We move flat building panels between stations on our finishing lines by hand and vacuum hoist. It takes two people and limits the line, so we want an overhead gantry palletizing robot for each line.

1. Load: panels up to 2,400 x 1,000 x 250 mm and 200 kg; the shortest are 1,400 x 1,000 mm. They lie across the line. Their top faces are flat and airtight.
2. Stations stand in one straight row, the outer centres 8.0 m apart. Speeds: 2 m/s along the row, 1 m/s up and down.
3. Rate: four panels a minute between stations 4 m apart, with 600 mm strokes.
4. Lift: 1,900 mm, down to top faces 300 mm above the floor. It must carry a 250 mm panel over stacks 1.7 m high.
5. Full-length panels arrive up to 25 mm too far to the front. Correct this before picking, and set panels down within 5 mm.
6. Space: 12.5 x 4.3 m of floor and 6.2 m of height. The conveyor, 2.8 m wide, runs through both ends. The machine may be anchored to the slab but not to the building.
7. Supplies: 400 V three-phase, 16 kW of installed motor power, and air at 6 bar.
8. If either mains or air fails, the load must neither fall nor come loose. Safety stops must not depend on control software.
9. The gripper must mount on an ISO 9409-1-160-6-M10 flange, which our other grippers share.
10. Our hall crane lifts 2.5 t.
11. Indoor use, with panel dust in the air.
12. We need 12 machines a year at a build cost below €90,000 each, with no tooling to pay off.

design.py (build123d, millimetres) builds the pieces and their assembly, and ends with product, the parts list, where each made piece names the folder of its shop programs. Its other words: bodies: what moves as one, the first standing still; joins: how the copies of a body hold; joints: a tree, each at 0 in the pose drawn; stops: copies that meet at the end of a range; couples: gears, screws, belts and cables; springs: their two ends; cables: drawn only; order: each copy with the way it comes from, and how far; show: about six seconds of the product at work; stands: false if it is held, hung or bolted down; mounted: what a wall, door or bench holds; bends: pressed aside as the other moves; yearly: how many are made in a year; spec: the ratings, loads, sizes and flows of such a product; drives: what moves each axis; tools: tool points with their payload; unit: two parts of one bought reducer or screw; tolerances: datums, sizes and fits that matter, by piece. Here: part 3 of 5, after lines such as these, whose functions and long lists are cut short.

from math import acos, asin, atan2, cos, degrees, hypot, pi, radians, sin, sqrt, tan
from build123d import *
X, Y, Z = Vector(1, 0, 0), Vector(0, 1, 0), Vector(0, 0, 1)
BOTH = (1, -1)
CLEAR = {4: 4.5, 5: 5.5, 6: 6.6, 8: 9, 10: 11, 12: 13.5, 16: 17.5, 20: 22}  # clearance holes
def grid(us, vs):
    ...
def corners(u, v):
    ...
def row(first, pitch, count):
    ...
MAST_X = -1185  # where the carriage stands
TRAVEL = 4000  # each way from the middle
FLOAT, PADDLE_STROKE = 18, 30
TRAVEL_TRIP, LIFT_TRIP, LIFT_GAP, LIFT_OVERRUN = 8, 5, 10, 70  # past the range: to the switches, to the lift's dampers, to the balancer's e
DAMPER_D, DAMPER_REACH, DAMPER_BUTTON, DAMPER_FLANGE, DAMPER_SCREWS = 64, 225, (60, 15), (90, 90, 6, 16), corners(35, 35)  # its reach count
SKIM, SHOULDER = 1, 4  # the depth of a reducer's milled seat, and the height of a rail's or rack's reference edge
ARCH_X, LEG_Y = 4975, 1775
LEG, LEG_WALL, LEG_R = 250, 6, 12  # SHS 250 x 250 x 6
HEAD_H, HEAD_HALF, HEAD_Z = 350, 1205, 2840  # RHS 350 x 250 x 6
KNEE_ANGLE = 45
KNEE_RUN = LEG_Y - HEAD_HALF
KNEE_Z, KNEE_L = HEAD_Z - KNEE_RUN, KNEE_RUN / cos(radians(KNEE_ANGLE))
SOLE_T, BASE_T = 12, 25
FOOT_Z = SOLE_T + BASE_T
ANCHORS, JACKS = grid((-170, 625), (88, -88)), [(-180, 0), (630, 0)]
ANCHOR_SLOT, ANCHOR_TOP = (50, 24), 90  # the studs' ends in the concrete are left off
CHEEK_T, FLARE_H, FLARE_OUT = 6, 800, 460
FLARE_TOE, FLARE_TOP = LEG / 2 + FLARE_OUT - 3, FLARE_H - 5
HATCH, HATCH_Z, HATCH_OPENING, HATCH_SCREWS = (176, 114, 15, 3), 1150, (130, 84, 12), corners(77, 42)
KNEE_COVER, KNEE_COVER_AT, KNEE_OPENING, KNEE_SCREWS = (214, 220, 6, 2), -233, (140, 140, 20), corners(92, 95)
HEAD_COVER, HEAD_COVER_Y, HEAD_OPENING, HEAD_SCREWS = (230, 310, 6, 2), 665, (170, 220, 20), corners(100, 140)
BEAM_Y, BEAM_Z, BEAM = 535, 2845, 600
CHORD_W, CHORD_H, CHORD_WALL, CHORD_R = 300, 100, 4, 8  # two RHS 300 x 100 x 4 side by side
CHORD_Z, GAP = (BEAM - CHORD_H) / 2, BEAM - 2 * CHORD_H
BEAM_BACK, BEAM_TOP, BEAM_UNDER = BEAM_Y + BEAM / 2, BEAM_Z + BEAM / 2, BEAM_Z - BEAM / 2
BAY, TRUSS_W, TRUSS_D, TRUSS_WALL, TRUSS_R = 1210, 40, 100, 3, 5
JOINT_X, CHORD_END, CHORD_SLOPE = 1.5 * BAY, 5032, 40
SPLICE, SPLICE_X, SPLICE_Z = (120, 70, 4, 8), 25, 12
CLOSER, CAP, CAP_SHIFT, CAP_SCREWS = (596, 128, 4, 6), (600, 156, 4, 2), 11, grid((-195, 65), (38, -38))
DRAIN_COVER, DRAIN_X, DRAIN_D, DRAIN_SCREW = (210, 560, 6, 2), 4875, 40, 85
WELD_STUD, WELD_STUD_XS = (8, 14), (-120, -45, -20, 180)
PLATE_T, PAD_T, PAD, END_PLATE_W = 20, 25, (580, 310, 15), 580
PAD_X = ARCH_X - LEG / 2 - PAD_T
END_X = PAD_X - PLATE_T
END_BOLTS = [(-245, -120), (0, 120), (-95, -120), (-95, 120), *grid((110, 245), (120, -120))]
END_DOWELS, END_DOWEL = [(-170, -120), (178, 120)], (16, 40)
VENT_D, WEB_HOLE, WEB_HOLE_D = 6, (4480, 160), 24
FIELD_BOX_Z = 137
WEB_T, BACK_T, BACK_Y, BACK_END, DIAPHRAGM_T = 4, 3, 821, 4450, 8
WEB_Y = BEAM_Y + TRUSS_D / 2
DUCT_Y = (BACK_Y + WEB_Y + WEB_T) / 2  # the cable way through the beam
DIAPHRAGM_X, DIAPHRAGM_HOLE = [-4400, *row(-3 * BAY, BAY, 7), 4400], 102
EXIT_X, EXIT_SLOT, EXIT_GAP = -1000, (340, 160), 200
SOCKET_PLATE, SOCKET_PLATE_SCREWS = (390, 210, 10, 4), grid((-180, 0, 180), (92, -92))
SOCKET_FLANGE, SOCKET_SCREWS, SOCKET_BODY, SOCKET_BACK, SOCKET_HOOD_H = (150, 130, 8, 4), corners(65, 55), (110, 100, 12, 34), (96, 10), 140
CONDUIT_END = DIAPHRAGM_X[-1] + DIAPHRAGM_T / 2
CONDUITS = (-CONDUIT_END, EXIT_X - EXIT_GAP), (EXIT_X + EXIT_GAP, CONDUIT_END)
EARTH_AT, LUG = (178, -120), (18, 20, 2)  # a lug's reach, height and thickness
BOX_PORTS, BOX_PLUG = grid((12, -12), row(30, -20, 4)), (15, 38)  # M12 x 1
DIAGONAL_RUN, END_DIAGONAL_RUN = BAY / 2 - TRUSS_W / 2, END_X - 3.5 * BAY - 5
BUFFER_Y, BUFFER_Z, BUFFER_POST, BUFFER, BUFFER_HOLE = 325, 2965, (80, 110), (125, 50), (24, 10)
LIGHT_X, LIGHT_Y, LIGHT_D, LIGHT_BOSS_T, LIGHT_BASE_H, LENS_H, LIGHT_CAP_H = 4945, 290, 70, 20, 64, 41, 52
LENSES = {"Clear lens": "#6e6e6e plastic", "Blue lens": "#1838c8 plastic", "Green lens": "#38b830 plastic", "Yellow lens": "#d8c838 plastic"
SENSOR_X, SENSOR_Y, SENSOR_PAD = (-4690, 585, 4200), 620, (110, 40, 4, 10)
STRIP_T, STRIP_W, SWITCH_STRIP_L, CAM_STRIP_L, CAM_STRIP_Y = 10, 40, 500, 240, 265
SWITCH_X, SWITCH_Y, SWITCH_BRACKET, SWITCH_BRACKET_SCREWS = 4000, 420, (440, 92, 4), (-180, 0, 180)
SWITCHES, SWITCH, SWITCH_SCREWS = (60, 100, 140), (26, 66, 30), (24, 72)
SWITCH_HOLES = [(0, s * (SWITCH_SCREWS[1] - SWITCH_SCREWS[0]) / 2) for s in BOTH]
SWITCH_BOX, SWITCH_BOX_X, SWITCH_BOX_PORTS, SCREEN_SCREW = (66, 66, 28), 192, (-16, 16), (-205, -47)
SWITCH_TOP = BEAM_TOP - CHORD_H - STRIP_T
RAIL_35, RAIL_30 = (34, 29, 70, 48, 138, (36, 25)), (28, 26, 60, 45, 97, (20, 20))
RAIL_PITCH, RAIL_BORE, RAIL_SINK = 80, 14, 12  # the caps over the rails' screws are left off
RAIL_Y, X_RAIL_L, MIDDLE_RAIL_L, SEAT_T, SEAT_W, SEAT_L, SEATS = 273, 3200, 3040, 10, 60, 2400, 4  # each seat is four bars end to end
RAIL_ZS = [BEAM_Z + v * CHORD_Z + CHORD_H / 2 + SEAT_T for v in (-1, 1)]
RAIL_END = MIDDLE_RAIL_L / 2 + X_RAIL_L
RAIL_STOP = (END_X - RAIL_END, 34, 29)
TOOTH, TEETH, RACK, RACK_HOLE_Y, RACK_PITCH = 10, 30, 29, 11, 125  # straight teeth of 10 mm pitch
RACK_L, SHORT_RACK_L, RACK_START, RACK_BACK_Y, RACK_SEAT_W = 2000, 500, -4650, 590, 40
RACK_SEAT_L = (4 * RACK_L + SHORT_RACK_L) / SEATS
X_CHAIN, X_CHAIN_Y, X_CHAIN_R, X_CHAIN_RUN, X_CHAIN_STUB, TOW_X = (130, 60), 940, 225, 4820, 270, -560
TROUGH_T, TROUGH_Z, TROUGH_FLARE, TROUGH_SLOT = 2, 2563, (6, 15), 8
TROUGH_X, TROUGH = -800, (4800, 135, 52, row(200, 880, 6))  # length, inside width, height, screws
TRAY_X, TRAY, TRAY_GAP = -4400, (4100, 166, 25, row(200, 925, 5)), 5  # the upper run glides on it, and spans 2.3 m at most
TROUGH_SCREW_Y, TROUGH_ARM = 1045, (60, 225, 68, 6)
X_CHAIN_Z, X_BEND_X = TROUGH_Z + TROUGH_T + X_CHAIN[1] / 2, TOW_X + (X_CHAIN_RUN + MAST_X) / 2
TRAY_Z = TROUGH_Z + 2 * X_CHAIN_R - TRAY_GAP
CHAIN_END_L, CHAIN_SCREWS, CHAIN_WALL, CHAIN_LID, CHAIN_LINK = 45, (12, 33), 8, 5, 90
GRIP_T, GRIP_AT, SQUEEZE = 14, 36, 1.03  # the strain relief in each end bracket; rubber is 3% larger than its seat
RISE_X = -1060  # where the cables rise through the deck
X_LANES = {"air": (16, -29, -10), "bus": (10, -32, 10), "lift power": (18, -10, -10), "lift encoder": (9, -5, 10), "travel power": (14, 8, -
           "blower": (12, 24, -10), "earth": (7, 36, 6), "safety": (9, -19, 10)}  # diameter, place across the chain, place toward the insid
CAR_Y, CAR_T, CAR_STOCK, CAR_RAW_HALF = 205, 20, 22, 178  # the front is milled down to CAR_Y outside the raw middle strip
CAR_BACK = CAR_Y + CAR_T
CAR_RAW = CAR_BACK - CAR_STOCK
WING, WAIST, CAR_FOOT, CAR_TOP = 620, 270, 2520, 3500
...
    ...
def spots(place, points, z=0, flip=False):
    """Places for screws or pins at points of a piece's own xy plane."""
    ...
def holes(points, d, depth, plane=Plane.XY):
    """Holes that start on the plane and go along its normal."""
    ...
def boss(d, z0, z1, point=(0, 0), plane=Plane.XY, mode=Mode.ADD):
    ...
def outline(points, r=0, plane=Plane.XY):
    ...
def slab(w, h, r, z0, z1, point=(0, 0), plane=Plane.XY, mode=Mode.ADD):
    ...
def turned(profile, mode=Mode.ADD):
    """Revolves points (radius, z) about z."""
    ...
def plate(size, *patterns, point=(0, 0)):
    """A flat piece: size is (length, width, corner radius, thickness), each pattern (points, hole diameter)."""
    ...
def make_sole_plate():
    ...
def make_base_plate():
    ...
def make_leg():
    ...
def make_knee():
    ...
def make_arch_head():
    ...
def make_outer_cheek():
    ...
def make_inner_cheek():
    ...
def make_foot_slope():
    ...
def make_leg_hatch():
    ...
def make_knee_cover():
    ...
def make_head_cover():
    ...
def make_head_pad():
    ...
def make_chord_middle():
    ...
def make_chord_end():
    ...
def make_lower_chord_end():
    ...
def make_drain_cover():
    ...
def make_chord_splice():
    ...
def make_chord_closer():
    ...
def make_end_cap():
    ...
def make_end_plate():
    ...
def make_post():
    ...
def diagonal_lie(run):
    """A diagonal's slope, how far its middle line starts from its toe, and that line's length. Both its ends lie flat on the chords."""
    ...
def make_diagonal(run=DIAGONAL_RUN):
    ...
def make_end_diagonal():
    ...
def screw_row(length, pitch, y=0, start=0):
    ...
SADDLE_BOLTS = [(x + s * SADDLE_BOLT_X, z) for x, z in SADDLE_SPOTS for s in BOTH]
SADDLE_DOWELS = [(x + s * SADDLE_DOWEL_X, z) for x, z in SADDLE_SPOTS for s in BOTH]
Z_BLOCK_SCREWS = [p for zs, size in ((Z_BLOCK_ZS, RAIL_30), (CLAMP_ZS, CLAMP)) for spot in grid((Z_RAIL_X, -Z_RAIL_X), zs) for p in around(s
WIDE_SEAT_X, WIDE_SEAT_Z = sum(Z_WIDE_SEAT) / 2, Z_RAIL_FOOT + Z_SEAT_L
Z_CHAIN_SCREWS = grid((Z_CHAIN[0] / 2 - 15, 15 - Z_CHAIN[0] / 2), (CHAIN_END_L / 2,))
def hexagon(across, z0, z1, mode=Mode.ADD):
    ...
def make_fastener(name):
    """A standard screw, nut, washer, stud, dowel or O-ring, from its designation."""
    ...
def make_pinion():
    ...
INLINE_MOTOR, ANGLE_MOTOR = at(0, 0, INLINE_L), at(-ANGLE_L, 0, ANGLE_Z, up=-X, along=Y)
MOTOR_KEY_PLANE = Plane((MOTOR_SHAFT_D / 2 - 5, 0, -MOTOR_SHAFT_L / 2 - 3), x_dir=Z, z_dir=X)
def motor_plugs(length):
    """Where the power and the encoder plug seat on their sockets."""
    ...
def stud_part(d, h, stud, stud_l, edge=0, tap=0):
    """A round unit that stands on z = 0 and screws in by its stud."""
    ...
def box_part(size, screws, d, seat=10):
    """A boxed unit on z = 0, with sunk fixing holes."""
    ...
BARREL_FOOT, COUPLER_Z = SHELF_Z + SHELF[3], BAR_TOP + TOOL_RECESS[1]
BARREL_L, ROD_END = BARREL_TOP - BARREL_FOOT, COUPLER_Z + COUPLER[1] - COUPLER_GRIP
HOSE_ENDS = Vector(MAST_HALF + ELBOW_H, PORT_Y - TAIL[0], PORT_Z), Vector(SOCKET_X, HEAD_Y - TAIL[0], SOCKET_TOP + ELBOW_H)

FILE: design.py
# ======================================================================= bought: electrics
def make_chain_end(size):
    """A drag chain's end bracket: the chain runs along y and is as wide as z."""
    w, h = size
    with BuildPart() as part:
        slab(h, w, 0, -CHAIN_END_L, 0, plane=Plane.XZ)
        slab(h - 2 * CHAIN_LID, w - 2 * CHAIN_WALL, 0, -CHAIN_END_L, 0, plane=Plane.XZ, mode=Mode.SUBTRACT)
        holes(grid((0,), CHAIN_SCREWS), 6, CHAIN_WALL, Plane.XY.offset(w / 2 - CHAIN_WALL))
        holes([(v, u) for u, v in Z_CHAIN_SCREWS], 5, CHAIN_LID, Plane.YZ.offset(h / 2 - CHAIN_LID))
    return part.part


def make_cable_grip(size, lanes):
    """A split rubber insert for an end bracket; lanes are (diameter, z, x)."""
    with BuildPart() as part:
        slab(SQUEEZE * (size[1] - 2 * CHAIN_LID), size[0] - 2 * CHAIN_WALL, 0, -GRIP_T / 2, GRIP_T / 2, plane=Plane.XZ)
        for d, z, x in lanes:
            holes([(x, z)], d, GRIP_T, Plane.XZ.offset(-GRIP_T / 2))
    return part.part


def make_weld_stud():
    d, length = WELD_STUD
    with BuildPart() as part:
        turned([(0, 0), (d / 2 + 2, 0), (d / 2 + 2, 2), (d / 2, 2), (d / 2, length - 1), (d / 2 - 1, length), (0, length)])
    return part.part


def make_lead_clip():
    with BuildPart() as part:
        boss(6, -12, 0)
        boss(14, 0, LEAD_CLIP_H + 7)
        holes([(0, LEAD_CLIP_H)], 5, 14, Plane.YZ.offset(-7))
    return part.part


def make_earth_lug():
    reach, h, t = LUG
    with BuildPart() as part:
        boss(16, 0, t)
        slab(10, reach, 0, 0, t, (0, reach / 2))
        boss(10, 0, h, (0, reach))
        holes([(0, 0)], 8.4, t)
    return part.part


def make_sensor_box():
    with BuildPart() as part:
        add(box_part(SMALL_BOX, SMALL_BOX_SCREWS, 6))
        holes(BOX_PORTS, 12, 14, Plane.XY.offset(SMALL_BOX[2] - 14))
    return part.part


def make_chain_bend(size, r, stub=0):
    """The links in and next to a chain's bend."""
    w, h = size[0] - 2, size[1]
    with BuildPart() as part:
        for half, width, mode in ((h / 2, w, Mode.ADD), (h / 2 - CHAIN_LID, w - 2 * CHAIN_WALL, Mode.SUBTRACT)):
            with BuildSketch():
                with Locations((r, 0)):
                    Circle(r + half)
                    Circle(r - half, mode=Mode.SUBTRACT)
                split(bisect_by=Plane.XZ, keep=Keep.BOTTOM)
                if stub:
                    with Locations((0, -stub / 2), (2 * r, -stub / 2)):
                        Rectangle(2 * half, stub)
            extrude(amount=width / 2, both=True, mode=mode)
        links = round(pi * r / CHAIN_LINK)
        gaps = [Pos(r, 0) * Rot(Z=a) * Pos(r, 0) for a in row(90 / links, 180 / links, links)] + [Pos(*p) for p in grid((0, 2 * r), row(-CHAIN_LINK / 2, -CHAIN_LINK, stub // CHAIN_LINK))]
        with Locations(*gaps):  # the openings between the links' crossbars
            Box(h + 10, CHAIN_LINK / 2, w - 2 * CHAIN_WALL, mode=Mode.SUBTRACT)
    return part.part


def make_channel(length, inside, height, screws):
    """A trough for the travel chain, with flared walls and a slotted flange; it begins at x = 0, and y = 0 is its middle."""
    t, w, (flare, lead), y = TROUGH_T, inside / 2, TROUGH_FLARE, TROUGH_SCREW_Y - X_CHAIN_Y
    wall = [(w + t, height - lead), (w + t + flare, height), (w + flare, height), (w, height - lead), (w, t)]
    with BuildPart() as part:
        extrude(outline([(-w - t, 0), (y + 15, 0), (y + 15, t), (w + t, t), *wall, *[(-u, v) for u, v in wall[::-1]]], plane=Plane.YZ), amount=length)
        with BuildSketch():
            with Locations(*grid(screws, (y,))):
                SlotCenterToCenter(TROUGH_SLOT, CLEAR[6], rotation=90)
        extrude(amount=t, mode=Mode.SUBTRACT)
    return part.part


def make_travel_trough():
    with BuildPart() as part:
        add(make_channel(*TROUGH))
        holes([(TOW_X + v - TROUGH_X, u) for u, v in Z_CHAIN_SCREWS], CLEAR[5], TROUGH_T)
    return part.part


def make_cable_socket():
    """The panel half of a modular connector, on z = 0."""
    with BuildPart() as part:
        add(plate(SOCKET_FLANGE, (SOCKET_SCREWS, CLEAR[6])))
        slab(*SOCKET_BODY[:3], 0, SOCKET_BODY[3])
        slab(SOCKET_BODY[0] - 12, SOCKET_BODY[1] - 12, 6, 14, SOCKET_BODY[3], mode=Mode.SUBTRACT)
        boss(SOCKET_BACK[0], -SOCKET_BACK[1], 0)
    return part.part


def make_cable_hood():
    """The plug half, on its socket's rim at z = 0."""
    w, h, r, rim = SOCKET_BODY
    with BuildPart() as part:
        slab(w, h, r, 0, SOCKET_HOOD_H)
        chamfer(part.edges().group_by(Axis.Z)[-1], 3)
        slab(w - 12.2, h - 12.2, 6, 14 - rim, 0)
        for s in BOTH:  # locking levers
            slab(70, 6, 2, -20, 25, (0, s * (h / 2 + 3.2)))
            slab(70, 8, 2, 5, 25, (0, s * h / 2))
    return part.part


def make_switch_box():
    with BuildPart() as part:
        add(box_part(SWITCH_BOX, SWITCH_HOLES, 4))
        holes(grid(SWITCH_BOX_PORTS, (SWITCH_BOX[2] / 2,)), 12, 14, Plane.XZ.offset(SWITCH_BOX[1] / 2 - 14))
    return part.part


def make_lift_trough():
    t, w, back, fin = TROUGH_T, Z_CHAIN[0] / 2, -Z_CHAIN[1] / 2, -Z_TROUGH_FIN
    section = [(back - t, -w - t), (20, -w - t), (20, -w), (back, -w), (back, w), (20, w), (20, w + t), (fin, w + t), (fin, w), (back - t, w)]
    with BuildPart() as part:
        extrude(outline(section, plane=Plane.XZ), amount=Z_CHAIN_ENDS[1] - Z_TROUGH_TOP)
        holes(grid((0,), CHAIN_SCREWS) + Z_TROUGH_SCREWS, CLEAR[6], t, Plane.XY.offset(w))
    return part.part


def make_connector():
    with BuildPart() as part:
        add(plate(HATCH, (HATCH_SCREWS, CLEAR[5])))
        slab(HATCH_OPENING[0] - 4, HATCH_OPENING[1] - 4, HATCH_OPENING[2], -12, 35)
        slab(HATCH_OPENING[0] - 14, HATCH_OPENING[1] - 14, 6, 15, 35, mode=Mode.SUBTRACT)
        for k in row(-42, 28, 4):
            slab(22, 56, 2, 15, 30, (k, 0))
    return part.part


def make_junction_box():
    length, w, h = BOX
    with BuildPart() as part:
        slab(length, w, 6, 0, h)
        slab(length - 2 * BOX_WALL, w - 2 * BOX_WALL, 3, BOX_WALL, h, mode=Mode.SUBTRACT)
        for point in LID_SCREWS:
            boss(15, BOX_WALL, h, point)
        for point in grid(MODULE_SCREWS, (MODULE_Y, -MODULE_Y)):
            boss(14, BOX_WALL, 13, point)
        for s in BOTH:
            for v in BOX_GLANDS:
                boss(24, s * length / 2, s * (length / 2 + 18), (v, GLAND_Z), Plane.YZ)
        holes(grid(BOX_GLANDS, (GLAND_Z,)), 11, length + 40, Plane.YZ.offset(-length / 2 - 20))
        holes(BOX_FEET, CLEAR[6], BOX_WALL)
        holes(LID_SCREWS, 5, 14, Plane.XY.offset(h - 14))
        holes(grid(MODULE_SCREWS, (MODULE_Y, -MODULE_Y)), 5, 9, Plane.XY.offset(4))
    return part.part


def make_box_module(height):
    with BuildPart() as part:
        slab(2 * MODULE_SCREWS[1] + 16, 44, 2, 0, 5)
        with GridLocations(15, 0, 8, 1):
            Box(14, 44, height, align=(Align.CENTER, Align.CENTER, Align.MIN))
        holes(grid(MODULE_SCREWS, (0,)), CLEAR[5], 5)
    return part.part


def make_light_piece(height, spigot, socket, reach=10):
    """One tier of a stack light; the tiers lock into each other by a bayonet."""
    with BuildPart() as part:
        boss(LIGHT_D, 0, height)
        if not socket:
            fillet(part.edges().sort_by(Axis.Z)[-1], 4)
        boss(spigot, -reach, 0)
        if socket:
            holes([(0, 0)], socket, 10, Plane.XY.offset(height - 10))
    return part.part


def make_load_sensor():
    with BuildPart() as part:
        boss(8, -9, 0)
        boss(24, 0, 16)
        slab(42, 32, 8, 14, 42)
        boss(20, 42, 45)
    return part.part


def make_barrel_sensor():
    """z = 0 is the sensing face; its thread and lock nut set the gap."""
    length, nut = BARREL_SENSOR
    with BuildPart() as part:
        boss(12, 0, length)
        hexagon(17, nut, nut + 4)
    return part.part


def make_load():
    with BuildPart() as part:
        slab(LOAD[0], LOAD[1], 0, -LOAD[2], 0)
    return part.part


# ======================================================================= where each copy stands
AT = {}
FEET = [(s, f) for s in (-1, 1) for f in (-1, 1)]  # left arch first, front leg first
SIDES = (-1, 1)
c45 = cos(radians(KNEE_ANGLE))

AT["Sole plate"] = [at(s * ARCH_X, f * LEG_Y, 0, along=X * s) for s, f in FEET]
AT["Base plate"] = [p * Pos(0, 0, SOLE_T) for p in AT["Sole plate"]]
AT["Anchor stud"] = [q for p in AT["Sole plate"] for q in spots(p, ANCHORS, ANCHOR_TOP)]
AT["Anchor washer"] = [q for p in AT["Sole plate"] for q in spots(p, ANCHORS, FOOT_Z)]
AT["Anchor nut"] = [p * Pos(0, 0, 3) for p in AT["Anchor washer"]]
AT["Jack screw"] = [q for p in AT["Base plate"] for q in spots(p, JACKS, 40)]
AT["Jack nut"] = [q for p in AT["Base plate"] for q in spots(p, JACKS, BASE_T)]
AT["Leg"] = [at(s * ARCH_X, f * LEG_Y, FOOT_Z, Y * f, Z) for s, f in FEET]
AT["Knee"] = [at(s * ARCH_X, f * (LEG_Y - KNEE_RUN / 2), KNEE_Z + KNEE_RUN / 2, (0, f, 1), (0, -f * c45, c45)) for s, f in FEET]
AT["Arch head"] = [at(s * ARCH_X, 0, HEAD_Z, X, Y) for s in SIDES]
AT["Outer cheek"] = [lay((s * ARCH_X, f * (LEG_Y + LEG / 2), FOOT_Z), X * s, Z, Y * f, CHEEK_T) for s, f in FEET]

AT["Inner cheek"] = [lay((s * ARCH_X, f * (LEG_Y - LEG / 2), FOOT_Z), X * s, Z, Y * -f, CHEEK_T) for s, f in FEET]
AT["Foot slope"] = [p * at(FLARE_TOE, 0, BASE_T, (FLARE_TOP, 0, FLARE_TOE - LEG / 2), (LEG / 2 - FLARE_TOE, 0, FLARE_TOP)) for p in AT["Base plate"]]
HATCHES = [p * Pos(HATCH_Z - FOOT_Z, 0, LEG / 2) for p in AT["Leg"]]
AT["Leg hatch"], AT["Bulkhead connector"] = [HATCHES[0], *HATCHES[2:]], [HATCHES[1]]
AT["Hatch screw"] = [q for p in HATCHES for q in spots(p, HATCH_SCREWS, HATCH[3])]
AT["Knee cover"] = [p * at(KNEE_COVER_AT, 0, -LEG / 2, -Z) for p in AT["Knee"]]
AT["Knee screw"] = [q for p in AT["Knee cover"] for q in spots(p, KNEE_SCREWS, KNEE_COVER[3])]
AT["Head cover"] = [at(s * (ARCH_X + LEG / 2), HEAD_COVER_Y, HEAD_Z, X * s, Y) for s in SIDES]
AT["Head screw"] = [q for p in AT["Head cover"] for q in spots(p, HEAD_SCREWS, HEAD_COVER[3])]
AT["Head pad"] = [lay((s * PAD_X, BEAM_Y, BEAM_Z), Y, Z, X * s, PAD_T) for s in SIDES]
AT["End plate"] = [lay((s * END_X, BEAM_Y, BEAM_Z), Y, Z, X * s, PLATE_T) for s in SIDES]
AT["Beam washer"] = [at(s * END_X, BEAM_Y + u, BEAM_Z + v, X * -s) for s in SIDES for u, v in END_BOLTS]
AT["Beam bolt"] = [p * Pos(0, 0, 3) for p in AT["Beam washer"]]
AT["Beam dowel"] = [at(s * (PAD_X + PAD_T - 3), BEAM_Y + u, BEAM_Z + v, X * -s) for s in SIDES for u, v in END_DOWELS]

CHORDS = [(v, f) for v in (-1, 1) for f in (-1, 1)]  # lower chord first, front tube first
AT["Chord middle"] = [at(0, BEAM_Y + f * CHORD_W / 2, BEAM_Z + v * CHORD_Z) for v, f in CHORDS]
AT["Lower chord end"], AT["Chord end"] = [[at(s * JOINT_X, BEAM_Y + f * CHORD_W / 2, BEAM_Z + v * CHORD_Z, Z * v, X * s) for f in SIDES for s in SIDES] for v in (-1, 1)]
AT["Drain cover"] = [at(s * DRAIN_X, BEAM_Y, BEAM_UNDER, -Z) for s in SIDES]
AT["Drain screw"] = [q for p in AT["Drain cover"] for q in spots(p, corners(DRAIN_SCREW, CHORD_W / 2), DRAIN_COVER[3])]
AT["Weld stud"] = [at(x, BEAM_Y + CHORD_W / 2, BEAM_UNDER, -Z) for x in WELD_STUD_XS]
AT["Chord splice"] = [at(s * JOINT_X, BEAM_Y + f * (CHORD_W - CHORD_WALL - SPLICE[3]), BEAM_Z + v * CHORD_Z, Y * f) for v, f in CHORDS for s in SIDES]
AT["Splice screw"] = [q for p in AT["Chord splice"] for q in spots(p, corners(SPLICE_X, SPLICE_Z), SPLICE[3] + CHORD_WALL)]
lean = radians(CHORD_SLOPE)
CHORD_ENDS = [(Vector(s * CHORD_END, BEAM_Y, BEAM_Z + v * CHORD_Z), Vector(s * sin(lean), 0, -v * cos(lean)), Vector(s * cos(lean), 0, v * sin(lean))) for v in (-1, 1) for s in SIDES]
AT["Chord closer"] = [lay(p, Y, down, out, CLOSER[3]) for p, down, out in CHORD_ENDS]
AT["End cap"] = [lay(p + out * CLOSER[3], Y, down, out, CAP[3]) for p, down, out in CHORD_ENDS]
AT["Cap screw"] = [at(*(p + out * (CLOSER[3] + CAP[3]) + Y * u + down * v), up=out) for p, down, out in CHORD_ENDS for u, v in CAP_SCREWS]
AT["Post"] = [at(x, BEAM_Y, BEAM_Z, X, Z) for x in row(-3 * BAY, BAY, 7)]


def diagonal_at(toe, way, run):
    slope, heel, _ = diagonal_lie(run)
    a = radians(slope)
    return at(toe + way * heel, BEAM_Y, BEAM_Z - GAP / 2, (-way * sin(a), 0, cos(a)), (way * cos(a), 0, sin(a)))


AT["Diagonal"] = [diagonal_at(x + way * TRUSS_W / 2, way, DIAGONAL_RUN) for way in SIDES for x in row(-3 * BAY, BAY, 7)]
AT["End diagonal"] = [diagonal_at(s * (3.5 * BAY + END_DIAGONAL_RUN), -s, END_DIAGONAL_RUN) for s in SIDES]
AT["Web middle"] = [lay((0, WEB_Y, BEAM_Z), X, Z, Y, WEB_T)]
AT["Web end"] = [lay((0, WEB_Y, BEAM_Z), X * s, Z * s, Y, WEB_T) for s in SIDES]
AT["Back middle"] = [lay((0, BACK_Y, BEAM_Z), X, Z, Y, BACK_T)]
AT["Back end"] = [lay((s * (BACK_END + JOINT_X) / 2, BACK_Y, BEAM_Z), X, Z, Y, BACK_T) for s in SIDES]
AT["Diaphragm"] = [at(x - s * DIAPHRAGM_T / 2, DUCT_Y, BEAM_Z, X * s, Y * s) for x in DIAPHRAGM_X for s in [1 if x >= 0 else -1]]
AT["Left conduit"] = AT["Right conduit"] = [at(0, DUCT_Y, BEAM_Z)]
AT["Conduit bush"] = [at(x, DUCT_Y, BEAM_Z, X * s) for ends in CONDUITS for x, s in zip(ends, SIDES)]
AT["Socket plate"] = [at(EXIT_X, BACK_Y + BACK_T, BEAM_Z, Y)]
AT["Socket plate screw"] = spots(AT["Socket plate"][0], SOCKET_PLATE_SCREWS, SOCKET_PLATE[3])
AT["Cable socket"] = [at(-PAD_X, DUCT_Y, BEAM_Z, X), AT["Socket plate"][0] * Pos(0, 0, SOCKET_PLATE[3])]  # at the beam's joint, at the chain's fixed end
AT["Socket screw"] = [q for p in AT["Cable socket"] for q in spots(p, SOCKET_SCREWS, SOCKET_FLANGE[3])]
AT["Cable hood"] = [p * Pos(0, 0, SOCKET_BODY[3]) for p in AT["Cable socket"]]
AT["Frame lug"] = [at(-END_X, BEAM_Y + EARTH_AT[0], BEAM_Z + EARTH_AT[1], X, Y)]
AT["Frame earth screw"] = [AT["Frame lug"][0] * Pos(0, 0, LUG[2])]
AT["Rail seat"] = [at(x, RAIL_Y, z - SEAT_T) for z in RAIL_ZS for x in row(-SEATS * SEAT_L / 2, SEAT_L, SEATS)]
AT["Rack seat"] = [at(x, RACK_BACK_Y - RACK_HOLE_Y, BEAM_TOP) for x in row(RACK_START, RACK_SEAT_L, SEATS)]
AT["Middle rail"] = [at(-MIDDLE_RAIL_L / 2, RAIL_Y, z) for z in RAIL_ZS]
AT["Travel rail"] = [at(s * MIDDLE_RAIL_L / 2, RAIL_Y, z, along=X * s) for z in RAIL_ZS for s in SIDES]
AT["Travel rail screw"] = [q for name, length in (("Middle rail", MIDDLE_RAIL_L), ("Travel rail", X_RAIL_L)) for p in AT[name] for q in spots(p, screw_row(length, RAIL_PITCH), RAIL_35[1] - RAIL_SINK)]
AT["Rail stop"] = [at(s * (RAIL_END + RAIL_PITCH / 2), RAIL_Y, RAIL_ZS[0], along=X * s) for s in SIDES]
AT["Rail stop screw"] = [p * Pos(0, 0, RAIL_STOP[2] - RAIL_SINK) for p in AT["Rail stop"]]
AT["Travel rack"] = [at(x, RACK_BACK_Y, RAIL_ZS[1], along=-X) for x in row(RACK_START + RACK_L, RACK_L, 4)]
AT["Short rack"] = [at(RACK_START + SEATS * RACK_SEAT_L, RACK_BACK_Y, RAIL_ZS[1], along=-X)]
AT["Travel rack screw"] = [at(x, RACK_BACK_Y - RACK_HOLE_Y, RAIL_ZS[1] + RACK - RAIL_SINK) for x, _ in screw_row(SEATS * RACK_SEAT_L, RACK_PITCH, start=RACK_START)]
AT["Buffer post"] = [at(s * END_X, BUFFER_Y, BUFFER_Z, X * -s) for s in SIDES]
AT["Travel buffer"] = [p * Pos(0, 0, BUFFER_POST[1]) for p in AT["Buffer post"]]
AT["Buffer screw"] = [p * Pos(0, 0, BUFFER_HOLE[1]) for p in AT["Travel buffer"]]
AT["Light boss"] = [at(s * LIGHT_X, LIGHT_Y, BEAM_TOP) for s in SIDES]
AT["Light base"] = [p * Pos(0, 0, LIGHT_BOSS_T) for p in AT["Light boss"]]
for k, name in enumerate([*LENSES, "Light cap"]):
    AT[name] = [p * Pos(0, 0, LIGHT_BASE_H + k * LENS_H) for p in AT["Light base"]]
AT["Sensor pad"] = [at(x, SENSOR_Y, BEAM_UNDER, -Z) for x in SENSOR_X]
AT["Load sensor"] = [p * Pos(0, 0, SENSOR_PAD[3]) for p in AT["Sensor pad"]]
SWITCH_SCREW_Y = SWITCH_Y + 2 * SWITCH_BRACKET[2] + STRIP_W / 2
AT["Switch strip"] = [at(SWITCH_X - SWITCH_STRIP_L / 2, SWITCH_SCREW_Y, SWITCH_TOP)]
AT["Cam strip"] = [at(s * (TRAVEL + TRAVEL_TRIP + OVERTRAVEL_X + CAM_STRIP_L / 2), CAM_STRIP_Y, SWITCH_TOP) for s in SIDES]
AT["Switch bracket"] = [at(SWITCH_X, SWITCH_Y + SWITCH_BRACKET[2], SWITCH_TOP, -Y)]
AT["Bracket screw"] = [at(SWITCH_X + u, SWITCH_SCREW_Y, SWITCH_TOP - SWITCH_BRACKET[2], -Z) for u in SWITCH_BRACKET_SCREWS]
AT["Travel switch"] = [at(SWITCH_X + u, SWITCH_Y, SWITCH_TOP - sum(SWITCH_SCREWS) / 2, -Y) for u in SWITCHES]
AT["Switch box"] = [AT["Travel switch"][0] * Pos(SWITCH_BOX_X - SWITCHES[0], 0, 0)]
AT["Switch screw"] = [q for p in AT["Travel switch"] + AT["Switch box"] for q in spots(p, SWITCH_HOLES, 10)]
AT["Switch plug"] = [AT["Switch box"][0] * at(u, -SWITCH_BOX[1] / 2, SWITCH_BOX[2] / 2, -Y) for u in SWITCH_BOX_PORTS]
AT["Screen screw"] = spots(AT["Switch bracket"][0], [SCREEN_SCREW], SWITCH_BRACKET[2])
AT["Travel trough"], AT["Glide tray"] = [at(TROUGH_X, X_CHAIN_Y, TROUGH_Z)], [at(TRAY_X, X_CHAIN_Y, TRAY_Z)]
AT["Trough arm"] = [at(x + u, BEAM_BACK, z - TROUGH_ARM[3]) for x, z, size in ((TROUGH_X, TROUGH_Z, TROUGH), (TRAY_X, TRAY_Z, TRAY)) for u in size[3]]
AT["Trough screw"] = [p * Pos(0, TROUGH_SCREW_Y - BEAM_BACK, TROUGH_ARM[3] + TROUGH_T) for p in AT["Trough arm"]]
AT["Beam chain end"] = [at(TOW_X, X_CHAIN_Y, X_CHAIN_Z, -Y, -Z)]
AT["Trough chain screw"] = [at(TOW_X + v, X_CHAIN_Y + u, TROUGH_Z, -Z) for u, v in Z_CHAIN_SCREWS]
AT["Beam cable grip"] = [at(TOW_X + GRIP_AT, X_CHAIN_Y, X_CHAIN_Z, Y, Z)]
AT["Sensor box"] = [at(s * (DIAPHRAGM_X[-1] + DIAPHRAGM_T / 2), DUCT_Y, BEAM_Z + FIELD_BOX_Z, X * s, Y * s) for s in SIDES]
AT["Grommet"] = [q for p in AT["Web end"] for q in spots(p, [WEB_HOLE])]
AT["Sensor box screw"] = [q for p in AT["Sensor box"] for q in spots(p, SMALL_BOX_SCREWS, 10)]
PORTS_USED = [(-1, 0), (-1, 1), (1, 0), (1, 1), (1, 2), (1, 4), (1, 5)]  # side and socket
AT["Sensor plug"] = [at(s * (CONDUIT_END + SMALL_BOX[2]), DUCT_Y + BOX_PORTS[k][0], BEAM_Z + FIELD_BOX_Z + BOX_PORTS[k][1], X * s) for s, k in PORTS_USED]
FRAME = list(AT)

CAR = Pos(MAST_X, 0, 0)


def on(x=0, y=0, z=0, up=Z, along=None):
    """A place whose x is measured from the mast's axis."""
    return CAR * at(x, y, z, up, along)


AT["Carriage plate"] = [on(0, CAR_BACK, 0, -Y)]
AT["Travel block"] = [on(x, RAIL_Y, z) for z in RAIL_ZS for x in (-BLOCK_X, BLOCK_X)]
AT["Block saddle"] = [on(x, CAR_Y - SADDLE_T, z + RAIL_35[3] + SADDLE_T, -Z, -X) for z in RAIL_ZS for x in (-BLOCK_X, BLOCK_X)]
AT["Saddle screw"] = [q for p in AT["Travel block"] for q in spots(p, corners(*RAIL_35[5]), RAIL_35[3] + SADDLE_T)]
AT["Saddle bolt"] = [on(x, CAR_Y - SADDLE_T, z, -Y) for x, z in SADDLE_BOLTS]
AT["Saddle dowel"] = [on(x, CAR_Y - SADDLE_T + 1, z, Y) for x, z in SADDLE_DOWELS]
AT["Saddle plug"] = [p * at(u, 0, v, -Y) for p in AT["Block saddle"] for u, v in SADDLE_EYES]
AT["Carriage lip"] = [on(0, CAR_BACK + LIP[1] / 2, CAR_FOOT + 5)]
AT["Striker rib"] = [on(0, CAR_BACK, BUFFER_Z + v * (HOLDER[1] - HOLDER_RIB[3]) / 2 - HOLDER_RIB[3] / 2) for v in (-1, 1)]
AT["Striker"] = [on(s * HOLDER_X, CAR_BACK + HOLDER[0] / 2, BUFFER_Z, X * s, Y) for s in SIDES]
AT["Travel damper"] = [on(s * (HOLDER_X + HOLDER[3]), BUFFER_Y, BUFFER_Z, X * s) for s in SIDES]
AT["Buffer block"] = [on(*LIFT_DAMPER_AT, BUFFER_BLOCK_Z, along=Y)]
AT["Lift damper"] = [on(*LIFT_DAMPER_AT, BUFFER_BLOCK_Z, -Z), on(*LIFT_DAMPER_AT, BUFFER_BLOCK_Z + BUFFER_BLOCK_H)]
AT["Damper screw"] = [q for p in AT["Travel damper"] + AT["Lift damper"] for q in spots(p, DAMPER_SCREWS, DAMPER_FLANGE[3])]
AT["Switch cam"] = [on(0, CAR_BACK, CAM_Z)]
AT["Overtravel switch"] = [on(s * OVERTRAVEL_X, CAM_STRIP_Y, CAM_Z + BARREL_SENSOR[1], -Z) for s in SIDES]
AT["Deck"] = [on(0, 0, DECK_Z)]
AT["Deck lug"] = [on(*DECK_EARTH, DECK_Z, -Z)]
AT["Deck earth screw"] = [AT["Deck lug"][0] * Pos(0, 0, LUG[2])]
AT["Deck rib"] = [on(RIB_W / 2 - WAIST, CAR_BACK, DECK_TOP + RIB_H / 2, along=Y)]
AT["Rib cap"] = [on(RIB_W / 2 - WAIST, RIB_BACK, DECK_TOP + RIB_H / 2, Y)]
AT["Blower rib"] = [on(-WAIST, RIB_BACK - RIB_H / 2, DECK_TOP + RIB_H / 2, along=-X)]
AT["Balancer shelf"] = [on(0, 0, SHELF_Z)]
AT["Shelf gusset"] = [on(-SHELF_GUSSET[2] / 2, CAR_RAW, SHELF_Z, X, -Y)]
AT["Plate rib"] = [on(PLATE_RIB[3] - SHELF[0] / 2, CAR_RAW, SHELF_Z + SHELF[3], -X, -Y)]
AT["Tow arm"] = [CAR * lay((TOW_X, X_CHAIN_Y + X_CHAIN[0] / 2, DECK_Z), X, Z, Y, TOW_ARM[3])]
AT["Tow chain end"] = [on(TOW_X, X_CHAIN_Y, X_CHAIN_Z + 2 * X_CHAIN_R, Y, Z)]
AT["Tow screw"] = spots(AT["Tow chain end"][0], grid((0,), CHAIN_SCREWS), X_CHAIN[0] / 2 + TOW_ARM[3])
AT["Deck chain end"] = AT["Lift trough"] = [on(Z_CHAIN_X, Z_CHAIN_BACK, Z_CHAIN_ENDS[1], -X, -Y)]
AT["Tow cable grip"], AT["Deck cable grip"] = [AT["Tow chain end"][0] * Pos(0, GRIP_AT, 0) * Rot(Z=180)], [AT["Deck chain end"][0] * Pos(0, GRIP_AT, 0)]
AT["Chain post"] = [AT["Lift trough"][0] * Pos(0, 0, Z_CHAIN[0] / 2 + TROUGH_T)]
AT["Post screw"] = spots(AT["Chain post"][0], grid((0,), CHAIN_SCREWS), CHAIN_POST[3])
AT["Fin screw, thread lock"] = spots(AT["Chain post"][0], Z_TROUGH_SCREWS, -TROUGH_T, flip=True)
AT["Lift block"] = [on(x, Z_RAIL_Y, z, Y, Z) for x, z in grid((-Z_RAIL_X, Z_RAIL_X), Z_BLOCK_ZS)]
AT["Rail clamp"] = [on(x, Z_RAIL_Y, z, Y, Z) for x, z in grid((-Z_RAIL_X, Z_RAIL_X), CLAMP_ZS)]
AT["Lift block screw"] = [on(x, CAR_BACK, z, Y) for x, z in Z_BLOCK_SCREWS]
AT["Lift switch"] = [on(LIMIT_X, LIMIT_FACE, z, Y) for z in LIMIT_ZS]
AT["Lead clip"] = [on(LEAD_CLIP_X, CAR_BACK, z, Y) for z in LIMIT_ZS]
AT["Riser cable grip"] = [on(RISE_X, X_CHAIN_Y, DECK_Z + DECK_T / 2, Y, -X)]
AT["Balancer barrel"] = [on(0, 0, BARREL_FOOT)]
AT["Breather"] = [on(0, 0, BARREL_TOP)]
AT["Balancer screw"] = spots(on(), BALANCER_SCREWS, SHELF_Z, flip=True)
AT["Air unit"] = [on(AIR_UNIT_AT[0], CAR_Y, AIR_UNIT_AT[1], -Y)]
AT["Grease pump"] = [on(GREASE_PUMP_AT[0], CAR_Y, GREASE_PUMP_AT[1], -Y)]
AT["Safety box"] = [on(SAFETY_BOX_AT[0], CAR_Y, SAFETY_BOX_AT[1], -Y)]
AT["Safety plug"] = spots(AT["Safety box"][0], SAFETY_PORTS, SMALL_BOX[2])
AT["Unit screw"] = spots(AT["Air unit"][0], AIR_UNIT_SCREWS, 10) + [q for p in AT["Grease pump"] + AT["Safety box"] for q in spots(p, SMALL_BOX_SCREWS, 10)]
AT["Air riser"] = [on(*RISER_AT, AIR_UNIT_AT[1] + AIR_UNIT[1] / 2)]
AT["Balancer regulator"] = [AT["Air riser"][0] * Pos(0, 0, RISER[1])]
AT["Blower mount"] = spots(on(*BLOWER_AT, DECK_TOP), BLOWER_FEET)
AT["Blower"] = [on(*BLOWER_AT, DECK_TOP + MOUNT[1])]
AT["Blower screw"] = spots(AT["Blower"][0], BLOWER_FEET, 8)
AT["Vacuum filter"] = [AT["Blower"][0] * at(BLOWER_PORT[0], -BLOWER_PORT[1], BLOWER_PORT[2], X)]
AT["Relief valve"] = [AT["Vacuum filter"][0] * at(0, FILTER_BOSS[1], FILTER[1] / 2, Y)]
AT["Filter cuff"] = [AT["Vacuum filter"][0] * Pos(0, 0, FILTER[1])]
AT["Filter clip"] = [AT["Filter cuff"][0] * Pos(0, 0, SPIGOT[1] / 2)]
AT["Junction box"] = [on(*BOX_AT, DECK_TOP)]
AT["Box screw"] = spots(AT["Junction box"][0], BOX_FEET, BOX_WALL)
AT["Fieldbus module"], AT["Terminal strip"] = [[AT["Junction box"][0] * Pos(0, s * MODULE_Y, 13)] for s in BOTH]
AT["Module screw"] = spots(AT["Junction box"][0], grid(MODULE_SCREWS, (MODULE_Y, -MODULE_Y)), 18)
AT["Box lid"] = [AT["Junction box"][0] * Pos(0, 0, BOX[2])]
AT["Lid screw"] = spots(AT["Box lid"][0], LID_SCREWS, BOX_WALL)
AT["Lubricator"] = [on(*LUBRICATOR_AT, DECK_TOP)]
DRIVES = [on(*TRAVEL_PINION, DECK_TOP - SKIM + FLANGE[3], Z, Y), on(LIFT_PINION[0], CAR_BACK - SKIM + FLANGE[3], LIFT_PINION[1], Y, X)]  # travel, lift
MOTORS = [DRIVES[0] * INLINE_MOTOR * Rot(Z=180), DRIVES[1] * ANGLE_MOTOR * Rot(Z=90)]
AT["Reducer flange"] = [p * Pos(0, 0, -FLANGE[3]) for p in DRIVES]
AT["Flange washer"] = [q for p in DRIVES for q in spots(p, FLANGE_SCREWS)]
AT["Flange screw"] = [p * Pos(0, 0, 2) for p in AT["Flange washer"]]
AT["Flange dowel"] = [q for p in DRIVES for q in spots(p, FLANGE_DOWELS, -FLANGE_DOWEL[1] - 1)]
MESH_X, MESH_Y = LIFT_PINION[0] - FLANGE[0] / 2, CAR_BACK + MESH_BLOCK[3] / 2
AT["Mesh block"] = [on(MESH_X - MESH_GAP - MESH_BLOCK[0] / 2, CAR_BACK, LIFT_PINION[1], Y)]
AT["Mesh nut"], AT["Mesh screw"] = [[on(MESH_X - u, MESH_Y, LIFT_PINION[1], -X)] for u in (MESH_GAP + MESH_BLOCK[0], MESH_SCREW_L)]
AT["Felt axle"] = [on(FELT_AT[0], CAR_RAW, FELT_AT[1], -Y)]
AT["Reducer screw"] = [q for p in DRIVES for q in spots(p, REDUCER_SCREWS, REDUCER_SINK[1] - FLANGE[3], flip=True)]
AT["Travel reducer"], AT["Lift reducer"] = DRIVES[:1], DRIVES[1:]
AT["Travel motor"], AT["Lift motor"] = MOTORS[:1], MOTORS[1:]
AT["Motor screw"] = [q for p in MOTORS for q in spots(p, MOTOR_SCREWS, MOTOR_FLANGE_T)]
AT["Power plug"], AT["Encoder plug"] = [[p * Pos(motor_plugs(length)[k]) for p, length in zip(MOTORS, (TRAVEL_MOTOR_L, LIFT_MOTOR_L))] for k in (0, 1)]
CARRIAGE = list(AT)[len(FRAME):]

AT["Travel output shaft"], AT["Lift output shaft"] = DRIVES[:1], DRIVES[1:]
AT["Travel pinion"], AT["Lift pinion"] = [[p * Pos(0, 0, PINION_Z)] for p in DRIVES]
AT["Felt pinion"] = [AT["Felt axle"][0] * Pos(0, 0, FELT_COLLAR[1] + 0.2) * Rot(Z=FELT_ANGLE + 180 / FELT_TEETH)]
AT["Pinion washer"] = [p * at(0, 0, PINION_Z + PINION_RECESS[1], -Z) for p in DRIVES]
AT["Pinion screw, thread lock"] = [p * Pos(0, 0, 4) for p in AT["Pinion washer"]]
AT["Travel input hub"], AT["Lift input hub"] = MOTORS[:1], MOTORS[1:]
AT["Travel rotor"], AT["Lift rotor"] = MOTORS[:1], MOTORS[1:]
AT["Motor key"] = [p * MOTOR_KEY_PLANE.location for p in MOTORS]
AT["Travel chain bend"] = [at(X_BEND_X, X_CHAIN_Y, X_CHAIN_Z, Y, Z)]
AT["Lift chain bend"] = [on(Z_CHAIN_X, Z_CHAIN_BACK, Z_BEND_Z, -X, -Y)]
BEFORE_MAST = len(AT)

AT["Mast column"] = [on(s * COLUMN_X, COLUMN_Y, MAST_FOOT, X, Z) for s in SIDES]
AT["Mast web"] = [on(0, COLUMN_FRONT, MAST_FOOT, -Y)]
AT["Mast foot"] = [on(0, 0, BAR_TOP)]
AT["Mast top"] = [on(0, 0, MAST_TOP - TOP_T)]
AT["Lift seat"] = [on(x, COLUMN_BACK, z, Y, Z) for x, z in [*grid((-Z_RAIL_X,), row(Z_RAIL_FOOT, Z_SEAT_L, Z_RAIL_L // Z_SEAT_L)), (Z_RAIL_X, Z_RAIL_FOOT)]]
AT["Lift rack seat"] = [on(WIDE_SEAT_X, COLUMN_BACK, WIDE_SEAT_Z, Y, Z)]
AT["Lift rail"] = [on(s * Z_RAIL_X, Z_RAIL_Y, Z_RAIL_FOOT, Y, Z) for s in SIDES]
AT["Lift rail screw"] = [q for p in AT["Lift rail"] for q in spots(p, screw_row(Z_RAIL_L, RAIL_PITCH), RAIL_30[1] - RAIL_SINK)]
AT["Lift rack"] = [on(LIFT_RACK_BACK, Z_RAIL_Y, LIFT_RACK_TOP, Y, -Z)]
AT["Lift rack screw"] = spots(AT["Lift rack"][0], screw_row(LIFT_RACK_L, RACK_PITCH, RACK_HOLE_Y), RACK - RAIL_SINK)
AT["Lift striker"] = [on(COLUMN_IN - LIFT_STRIKER[0] / 2, LIFT_STRIKER_Y, z, Z * way) for z, way in LIFT_STRIKES]
AT["Striker gusset"] = [CAR * lay((COLUMN_IN, LIFT_STRIKER_Y + LIFT_STRIKER[1] / 2, z + way * LIFT_STRIKER[3]), -X, Z * way, -Y, STRIKER_GUSSET[1]) for z, way in LIFT_STRIKES]
AT["Limit flag"] = [on(LIMIT_X - FLAG[3] / 2, COLUMN_BACK + FLAG[0] / 2, z, X, Y) for z in FLAG_ZS]
AT["Chain tab"] = [on(Z_CHAIN_X, Z_CHAIN_Y - Z_CHAIN[1] / 2, Z_CHAIN_ENDS[0], -Y)]
AT["Mast chain end"] = [on(Z_CHAIN_X, Z_CHAIN_Y, Z_CHAIN_ENDS[0], -X, -Y)]
AT["Mast cable grip"] = [AT["Mast chain end"][0] * Pos(0, GRIP_AT, 0)]
AT["Tab screw"] = spots(AT["Chain tab"][0], Z_CHAIN_SCREWS, CHAIN_TAB[3])
AT["Manifold"] = [on(0, PORT_Y, PORT_Z)]
AT["Port pipe"] = [on(s * (MAST_HALF - COVER_T), PORT_Y, PORT_Z, X * s) for s in SIDES]
AT["Valve pad"] = [on(0, PORT_Y, PORT_Z + MANIFOLD / 2)]
AT["Valve ring"] = [on(VALVE_X, PORT_Y, VALVE_Z + VALVE_GROOVE[1] / 2)]
AT["Vacuum valve"] = [on(VALVE_X, PORT_Y, VALVE_Z)]
AT["Check valve"] = [on(VALVE_X, PORT_Y, VALVE_Z + VALVE_H)]
AT["Reservoir"] = [on(0, TANK_Y, TANK_Z)]
AT["Reservoir screw"] = [on(x, COLUMN_FRONT - MAST_WEB_T - TANK_FOOT[2], z, -Y) for x, z in grid((TANK_SCREW_X, -TANK_SCREW_X), TANK_FEET)]
AT["Ejector"] = [on(TANK_PORT_X, TANK_Y, TANK_Z, -Z)]
AT["Valve cuff"] = [AT["Check valve"][0] * Pos(0, 0, CHECK_VALVE[1])]
AT["Valve clip"] = [AT["Valve cuff"][0] * Pos(0, 0, SPIGOT[1] / 2)]

AT["Vacuum switch"] = [on(x, PORT_Y, VALVE_Z) for x in VACUUM_SWITCH_XS]
AT["Contact sensor"] = [on(*CONTACT_AT, MAST_FOOT - BARREL_SENSOR[1])]
AT["Lead bush"] = [on(*LEAD_HOLE, MAST_FOOT)]
AT["Valve screw"] = spots(AT["Vacuum valve"][0], VALVE_SCREWS, 10)
AT["Valve island"] = [on(*ISLAND_AT, MAST_FOOT)]
AT["Island screw"] = spots(AT["Valve island"][0], ISLAND_SCREWS, 10)
AT["Rod coupler"] = [on(0, 0, COUPLER_Z)]
AT["Balancer rod"] = [on(0, 0, ROD_END)]
AT["Rod nut"] = [on(0, 0, z) for z in (MAST_FOOT, COUPLER_Z + COUPLER[1])]
AT["Lower cover"], AT["Middle cover"], AT["Upper cover"] = [[on(0, NOSE_Y, z, Y, Z)] for z in COVER_ZS[:3]]
AT["Cover strap"] = [on(0, NOSE_Y + COVER_T, z, Y, Z) for z in COVER_ZS[1:3]]
AT["Name plate"] = [on(0, NOSE_Y, NAME_PLATE_Z, -Y)]
AT["Cover screw"] = [on(s * MAST_HALF, f * COVER_SCREW_Y, z, X * s) for s in SIDES for zs in COVER_SCREW_ZS for z in zs for f in BOTH]
JOINT_ZS = [z + v * JOINT_SCREW_Z for z in COVER_ZS[1:3] for v in (-1, 1)]
AT["Joint screw"] = [p for z in JOINT_ZS for s in SIDES for p in (on(s * NOSE_SCREW_X, NOSE_Y, z, -Y), *(on(s * (NOSE_HALF + u * c45), NOSE_Y + u * c45, z, (s, -1, 0)) for u in BEVEL_SCREWS))]
AT["Mast cap"] = [on(0, 0, MAST_TOP)]
AT["Top screw"] = spots(AT["Mast cap"][0], TOP_SCREWS, COVER_T) + spots(on(0, SLOPE_Y, MAST_TOP + COVER_T, (0, -1, 1)), grid(SLOPE_SCREW_XS, (-SLOPE_DROP,)))
AT["Mast elbow"] = [on(s * MAST_HALF, PORT_Y, PORT_Z, X * s, -Y) for s in SIDES]
AT["Bracket bar"] = [on(s * BAR_X, HEAD_Y, BAR_TOP - BAR_H / 2, along=Y) for s in SIDES]
AT["Bracket tie"] = [on(0, y, BAR_TOP - BAR_H / 2) for y in HANGER_YS]
AT["Bar cap"] = [on(s * TIE_HALF, y, BAR_TOP - BAR_H / 2, X * s) for s in SIDES for y in HANGER_YS]
AT["Tool plate"] = [on(0, 0, BAR_TOP - TOOL_T)]
AT["Tool screw"] = spots(AT["Tool plate"][0], TOOL_SCREWS, flip=True)
AT["Toe screw"] = spots(on(), TOE_SCREWS, MAST_FOOT)
AT["Tool dowel"] = [on(TOOL_CIRCLE / 2, 0, BAR_TOP - TOOL_T + 2)]
AT["Centring ring"] = [on(0, 0, BAR_TOP - TOOL_RECESS[1])]
AT["Hanger sleeve"] = spots(on(), HANGERS, BAR_UNDER)
AT["Hanger bush"] = spots(on(), HANGERS, BAR_UNDER + SLEEVE_L)
AT["Hanger spring"] = spots(on(), HANGERS, BAR_UNDER - FLOAT)
MAST = list(AT)[BEFORE_MAST:]

AT["Side rail"] = [on(s * (HEAD_W - RIM_W) / 2, HEAD_Y, RIM_TOP - RIM_H / 2, along=Y * -s) for s in SIDES]
AT["End rail"] = [on(0, HEAD_Y + f * (HEAD_L - RIM_W) / 2, RIM_TOP - RIM_H / 2, along=X * f) for f in SIDES]
AT["Vacuum bar"] = [on(s * VACUUM_X, HEAD_Y, RIM_TOP - VACUUM_H / 2, along=Y * -s) for s in SIDES]
AT["Foam pad"] = [on(s * VACUUM_X, HEAD_Y + f * VACUUM_L / 4, GRIP_Z, along=Y) for s in SIDES for f in SIDES]
AT["Port socket"] = [on(s * SOCKET_X, HEAD_Y, SOCKET_TOP) for s in SIDES]
AT["Head elbow"] = [on(s * SOCKET_X, HEAD_Y, SOCKET_TOP, along=-Y) for s in SIDES]
AT["Cross member"] = [on(0, y, RIM_TOP) for y in HANGER_YS]
AT["Pusher shelf"] = [on(0, PUSHER_Y, RIM_TOP - PUSHER_SHELF[1])]
AT["Hanger rod"] = spots(on(), HANGERS, RIM_TOP + MEMBER_H)
AT["Hanger cushion"] = [p * Pos(0, 0, ROD_L - CUSHION[1]) for p in AT["Hanger rod"]]
AT["Hanger washer"] = [p * Pos(0, 0, ROD_L) for p in AT["Hanger rod"]]
AT["Hanger screw, thread lock"] = [p * Pos(0, 0, STOP_WASHER_T) for p in AT["Hanger washer"]]
AT["Front hood"] = AT["Rear hood"] = [on(0, HEAD_Y, RIM_TOP + HOOD_H)]
HOOD_SCREWS = grid([s * (HEAD_W / 2 - HOOD_SCREW_IN) for s in SIDES], HOOD_SCREW_YS) + grid(HOOD_SCREW_XS, [f * (HEAD_L / 2 - HOOD_SCREW_IN) for f in SIDES])
AT["Rivet nut"] = spots(on(0, HEAD_Y), HOOD_SCREWS, RIM_TOP, flip=True)
AT["Hood screw"] = spots(on(0, HEAD_Y), HOOD_SCREWS, RIM_TOP + HOOD_T)
AT["Hood grommet"] = [on(*LEAD_HOLE, RIM_TOP + HOOD_H)]
AT["Paddle cylinder"] = [on(0, PUSHER_Y, RIM_TOP)]
AT["Cylinder screw"] = spots(AT["Paddle cylinder"][0], PUSHER_SCREWS, 14)
HOSE_WAYS = [Vector(s * (HOSE_ENDS[1].X - HOSE_ENDS[0].X), 0, HOSE_ENDS[1].Z - HOSE_ENDS[0].Z).normalized() for s in SIDES]
AT["Vacuum hose"] = [on(s * HOSE_ENDS[0].X, 0, PORT_Z, way.cross(Y), way) for s, way in zip(SIDES, HOSE_WAYS)]
AT["Hose tail"] = [on(s * end.X, end.Y, end.Z, -Y, Z) for end in HOSE_ENDS for s in SIDES]  # the upper two stay on the mast, but are counted with their hoses to the head
AT["Hose clip"] = [p * Pos(0, 0, TAIL[1] / 2) for p in AT["Hose tail"]]
AT["Panel pack"] = [on(0, HEAD_Y, GRIP_Z)]
HEAD = list(AT)[BEFORE_MAST + len(MAST):]

AT["Paddle slide"] = AT["Paddle cylinder"]
AT["Paddle"] = [on(0, PADDLE_Y - PADDLE_T, RIM_TOP + PUSHER[2] / 2, Y)]
AT["Paddle screw"] = spots(AT["Paddle"][0], PADDLE_SCREWS, flip=True)

FASTENERS = {
    "Anchor stud": f"ROD M20x{ANCHOR_TOP}", "Anchor washer": "ISO7089 M20", "Anchor nut": "ISO4032 M20", "Jack screw": "ISO4017 M12x40", "Jack nut": "ISO4032 M12",
    "Hatch screw": "ISO7380 M5x10", "Knee screw": "ISO7380 M6x10", "Head screw": "ISO7380 M6x10", "Beam washer": "ISO7089 M20", "Beam bolt": "ISO4017 M20x45",
    "Beam dowel": "ISO2338 %dx%d" % END_DOWEL, "Splice screw": "ISO7380 M5x12", "Cap screw": "ISO7380 M6x10", "Travel rail screw": "ISO4762 M8x25",
    "Rail stop screw": "ISO4762 M8x25", "Travel rack screw": "ISO4762 M8x25", "Bracket screw": "ISO7380 M6x12", "Switch screw": "ISO4762 M4x16",
    "Trough screw": "ISO7380 M6x10", "Trough chain screw": "ISO7380 M5x8", "Saddle screw": "ISO4762 M8x25", "Saddle bolt": "ISO4762 M16x35",
    "Saddle dowel": "ISO2338 %dx%d" % SADDLE_DOWEL, "Tow screw": "ISO4762 M6x16", "Post screw": "ISO4762 M6x16", "Fin screw, thread lock": "ISO7380 M6x10", "Sensor box screw": "ISO4762 M6x20", "Lift block screw": "ISO4762 M8x30",
    "Balancer screw": "ISO4762 M8x30", "Unit screw": "ISO4762 M6x20", "Blower screw": "ISO4762 M8x16", "Box screw": "ISO7380 M6x10", "Module screw": "ISO7380 M5x12",
    "Lid screw": "ISO7380 M5x12", "Flange washer": "ISO7089 M10", "Flange screw": "ISO4762 M10x35", "Reducer screw": "ISO4762 M10x25", "Motor screw": "ISO4762 M10x30",
    "Pinion screw, thread lock": "ISO4017 M10x25", "Lift rail screw": "ISO4762 M8x25", "Lift rack screw": "ISO4762 M8x25", "Tab screw": "ISO7380 M5x12",
    "Valve screw": "ISO4762 M6x20", "Island screw": "ISO4762 M5x16", "Rod nut": "ISO4035 M16x1.5", "Cover screw": "ISO7380 M4x8", "Joint screw": "ISO7380 M4x8",
    "Top screw": "ISO7380 M6x10", "Tool screw": "ISO4762 M10x35", "Toe screw": "ISO4762 M10x35", "Tool dowel": "ISO2338 %dx%d" % TOOL_DOWEL,
    "Hanger screw, thread lock": "ISO4762 M10x25", "Hood screw": "ISO7380 M5x12", "Cylinder screw": "ISO4762 M8x25", "Paddle screw": "ISO7380 M8x20",
    "Drain screw": "ISO4762 M6x10", "Socket plate screw": "ISO7380 M5x10", "Socket screw": "ISO4762 M6x12", "Buffer screw": "ISO4762 M12x35", "Screen screw": "ISO4762 M8x10",
    "Saddle plug": "ISO4762 M12x16", "Damper screw": "ISO4762 M10x35", "Flange dowel": "ISO2338 %dx%d" % FLANGE_DOWEL, "Mesh screw": f"ISO4017 M8x{MESH_SCREW_L}", "Mesh nut": "ISO4032 M8",
    "Reservoir screw": "ISO7380 M6x10",
    "Frame earth screw": "ISO4017 M8x12", "Deck earth screw": "ISO4017 M8x12", "Valve ring": "ORING %dx%d" % VALVE_RING,
}


def placed(name, piece=None):
    """All copies of a piece; a fastener is built from its designation."""
    piece = make_fastener(FASTENERS[name]) if piece is None else piece
    return [place * piece for place in AT[name]]


if __name__ == "__main__":
    pinion, plug = make_pinion(), stud_part(*BOX_PLUG, 12, 12, 3)
    x_grip, z_grip = make_cable_grip(X_CHAIN, X_LANES.values()), make_cable_grip(Z_CHAIN, [(d, Z_CHAIN_X - x, v) for d, x, v in Z_LANES.values()])
    assembly = Compound(children=[
        *placed("Sole plate", make_sole_plate()),  # Sole plate
        *placed("Base plate", make_base_plate()),  # Base plate
        *placed("Anchor stud"),  # Anchor stud
        *placed("Anchor washer"),  # Anchor washer
        *placed("Anchor nut"),  # Anchor nut
        *placed("Jack screw"),  # Jack screw
        *placed("Jack nut"),  # Jack nut
        *placed("Leg", make_leg()),  # Leg
        *placed("Knee", make_knee()),  # Knee
        *placed("Arch head", make_arch_head()),  # Arch head
        *placed("Outer cheek", make_outer_cheek()),  # Outer cheek
        *placed("Inner cheek", make_inner_cheek()),  # Inner cheek
        *placed("Foot slope", make_foot_slope()),  # Foot slope
        *placed("Leg hatch", make_leg_hatch()),  # Leg hatch
        *placed("Bulkhead connector", make_connector()),  # Bulkhead connector
        *placed("Hatch screw"),  # Hatch screw
        *placed("Knee cover", make_knee_cover()),  # Knee cover
        *placed("Knee screw"),  # Knee screw
        *placed("Head cover", make_head_cover()),  # Head cover
        *placed("Head screw"),  # Head screw
        *placed("Head pad", make_head_pad()),  # Head pad
        *placed("End plate", make_end_plate()),  # End plate
        *placed("Beam washer"),  # Beam washer
        *placed("Beam bolt"),  # Beam bolt
        *placed("Beam dowel"),  # Beam dowel
        *placed("Chord middle", make_chord_middle()),  # Chord middle
        *placed("Chord end", make_chord_end()),  # Chord end
        *placed("Lower chord end", make_lower_chord_end()),  # Lower chord end
        *placed("Drain cover", make_drain_cover()),  # Drain cover
        *placed("Drain screw"),  # Drain screw
        *placed("Weld stud", make_weld_stud()),  # Weld stud
        *placed("Chord splice", make_chord_splice()),  # Chord splice
        *placed("Splice screw"),  # Splice screw
        *placed("Chord closer", make_chord_closer()),  # Chord closer
        *placed("End cap", make_end_cap()),  # End cap
        *placed("Cap screw"),  # Cap screw
        *placed("Post", make_post()),  # Post
        *placed("Diagonal", make_diagonal()),  # Diagonal
        *placed("End diagonal", make_end_diagonal()),  # End diagonal
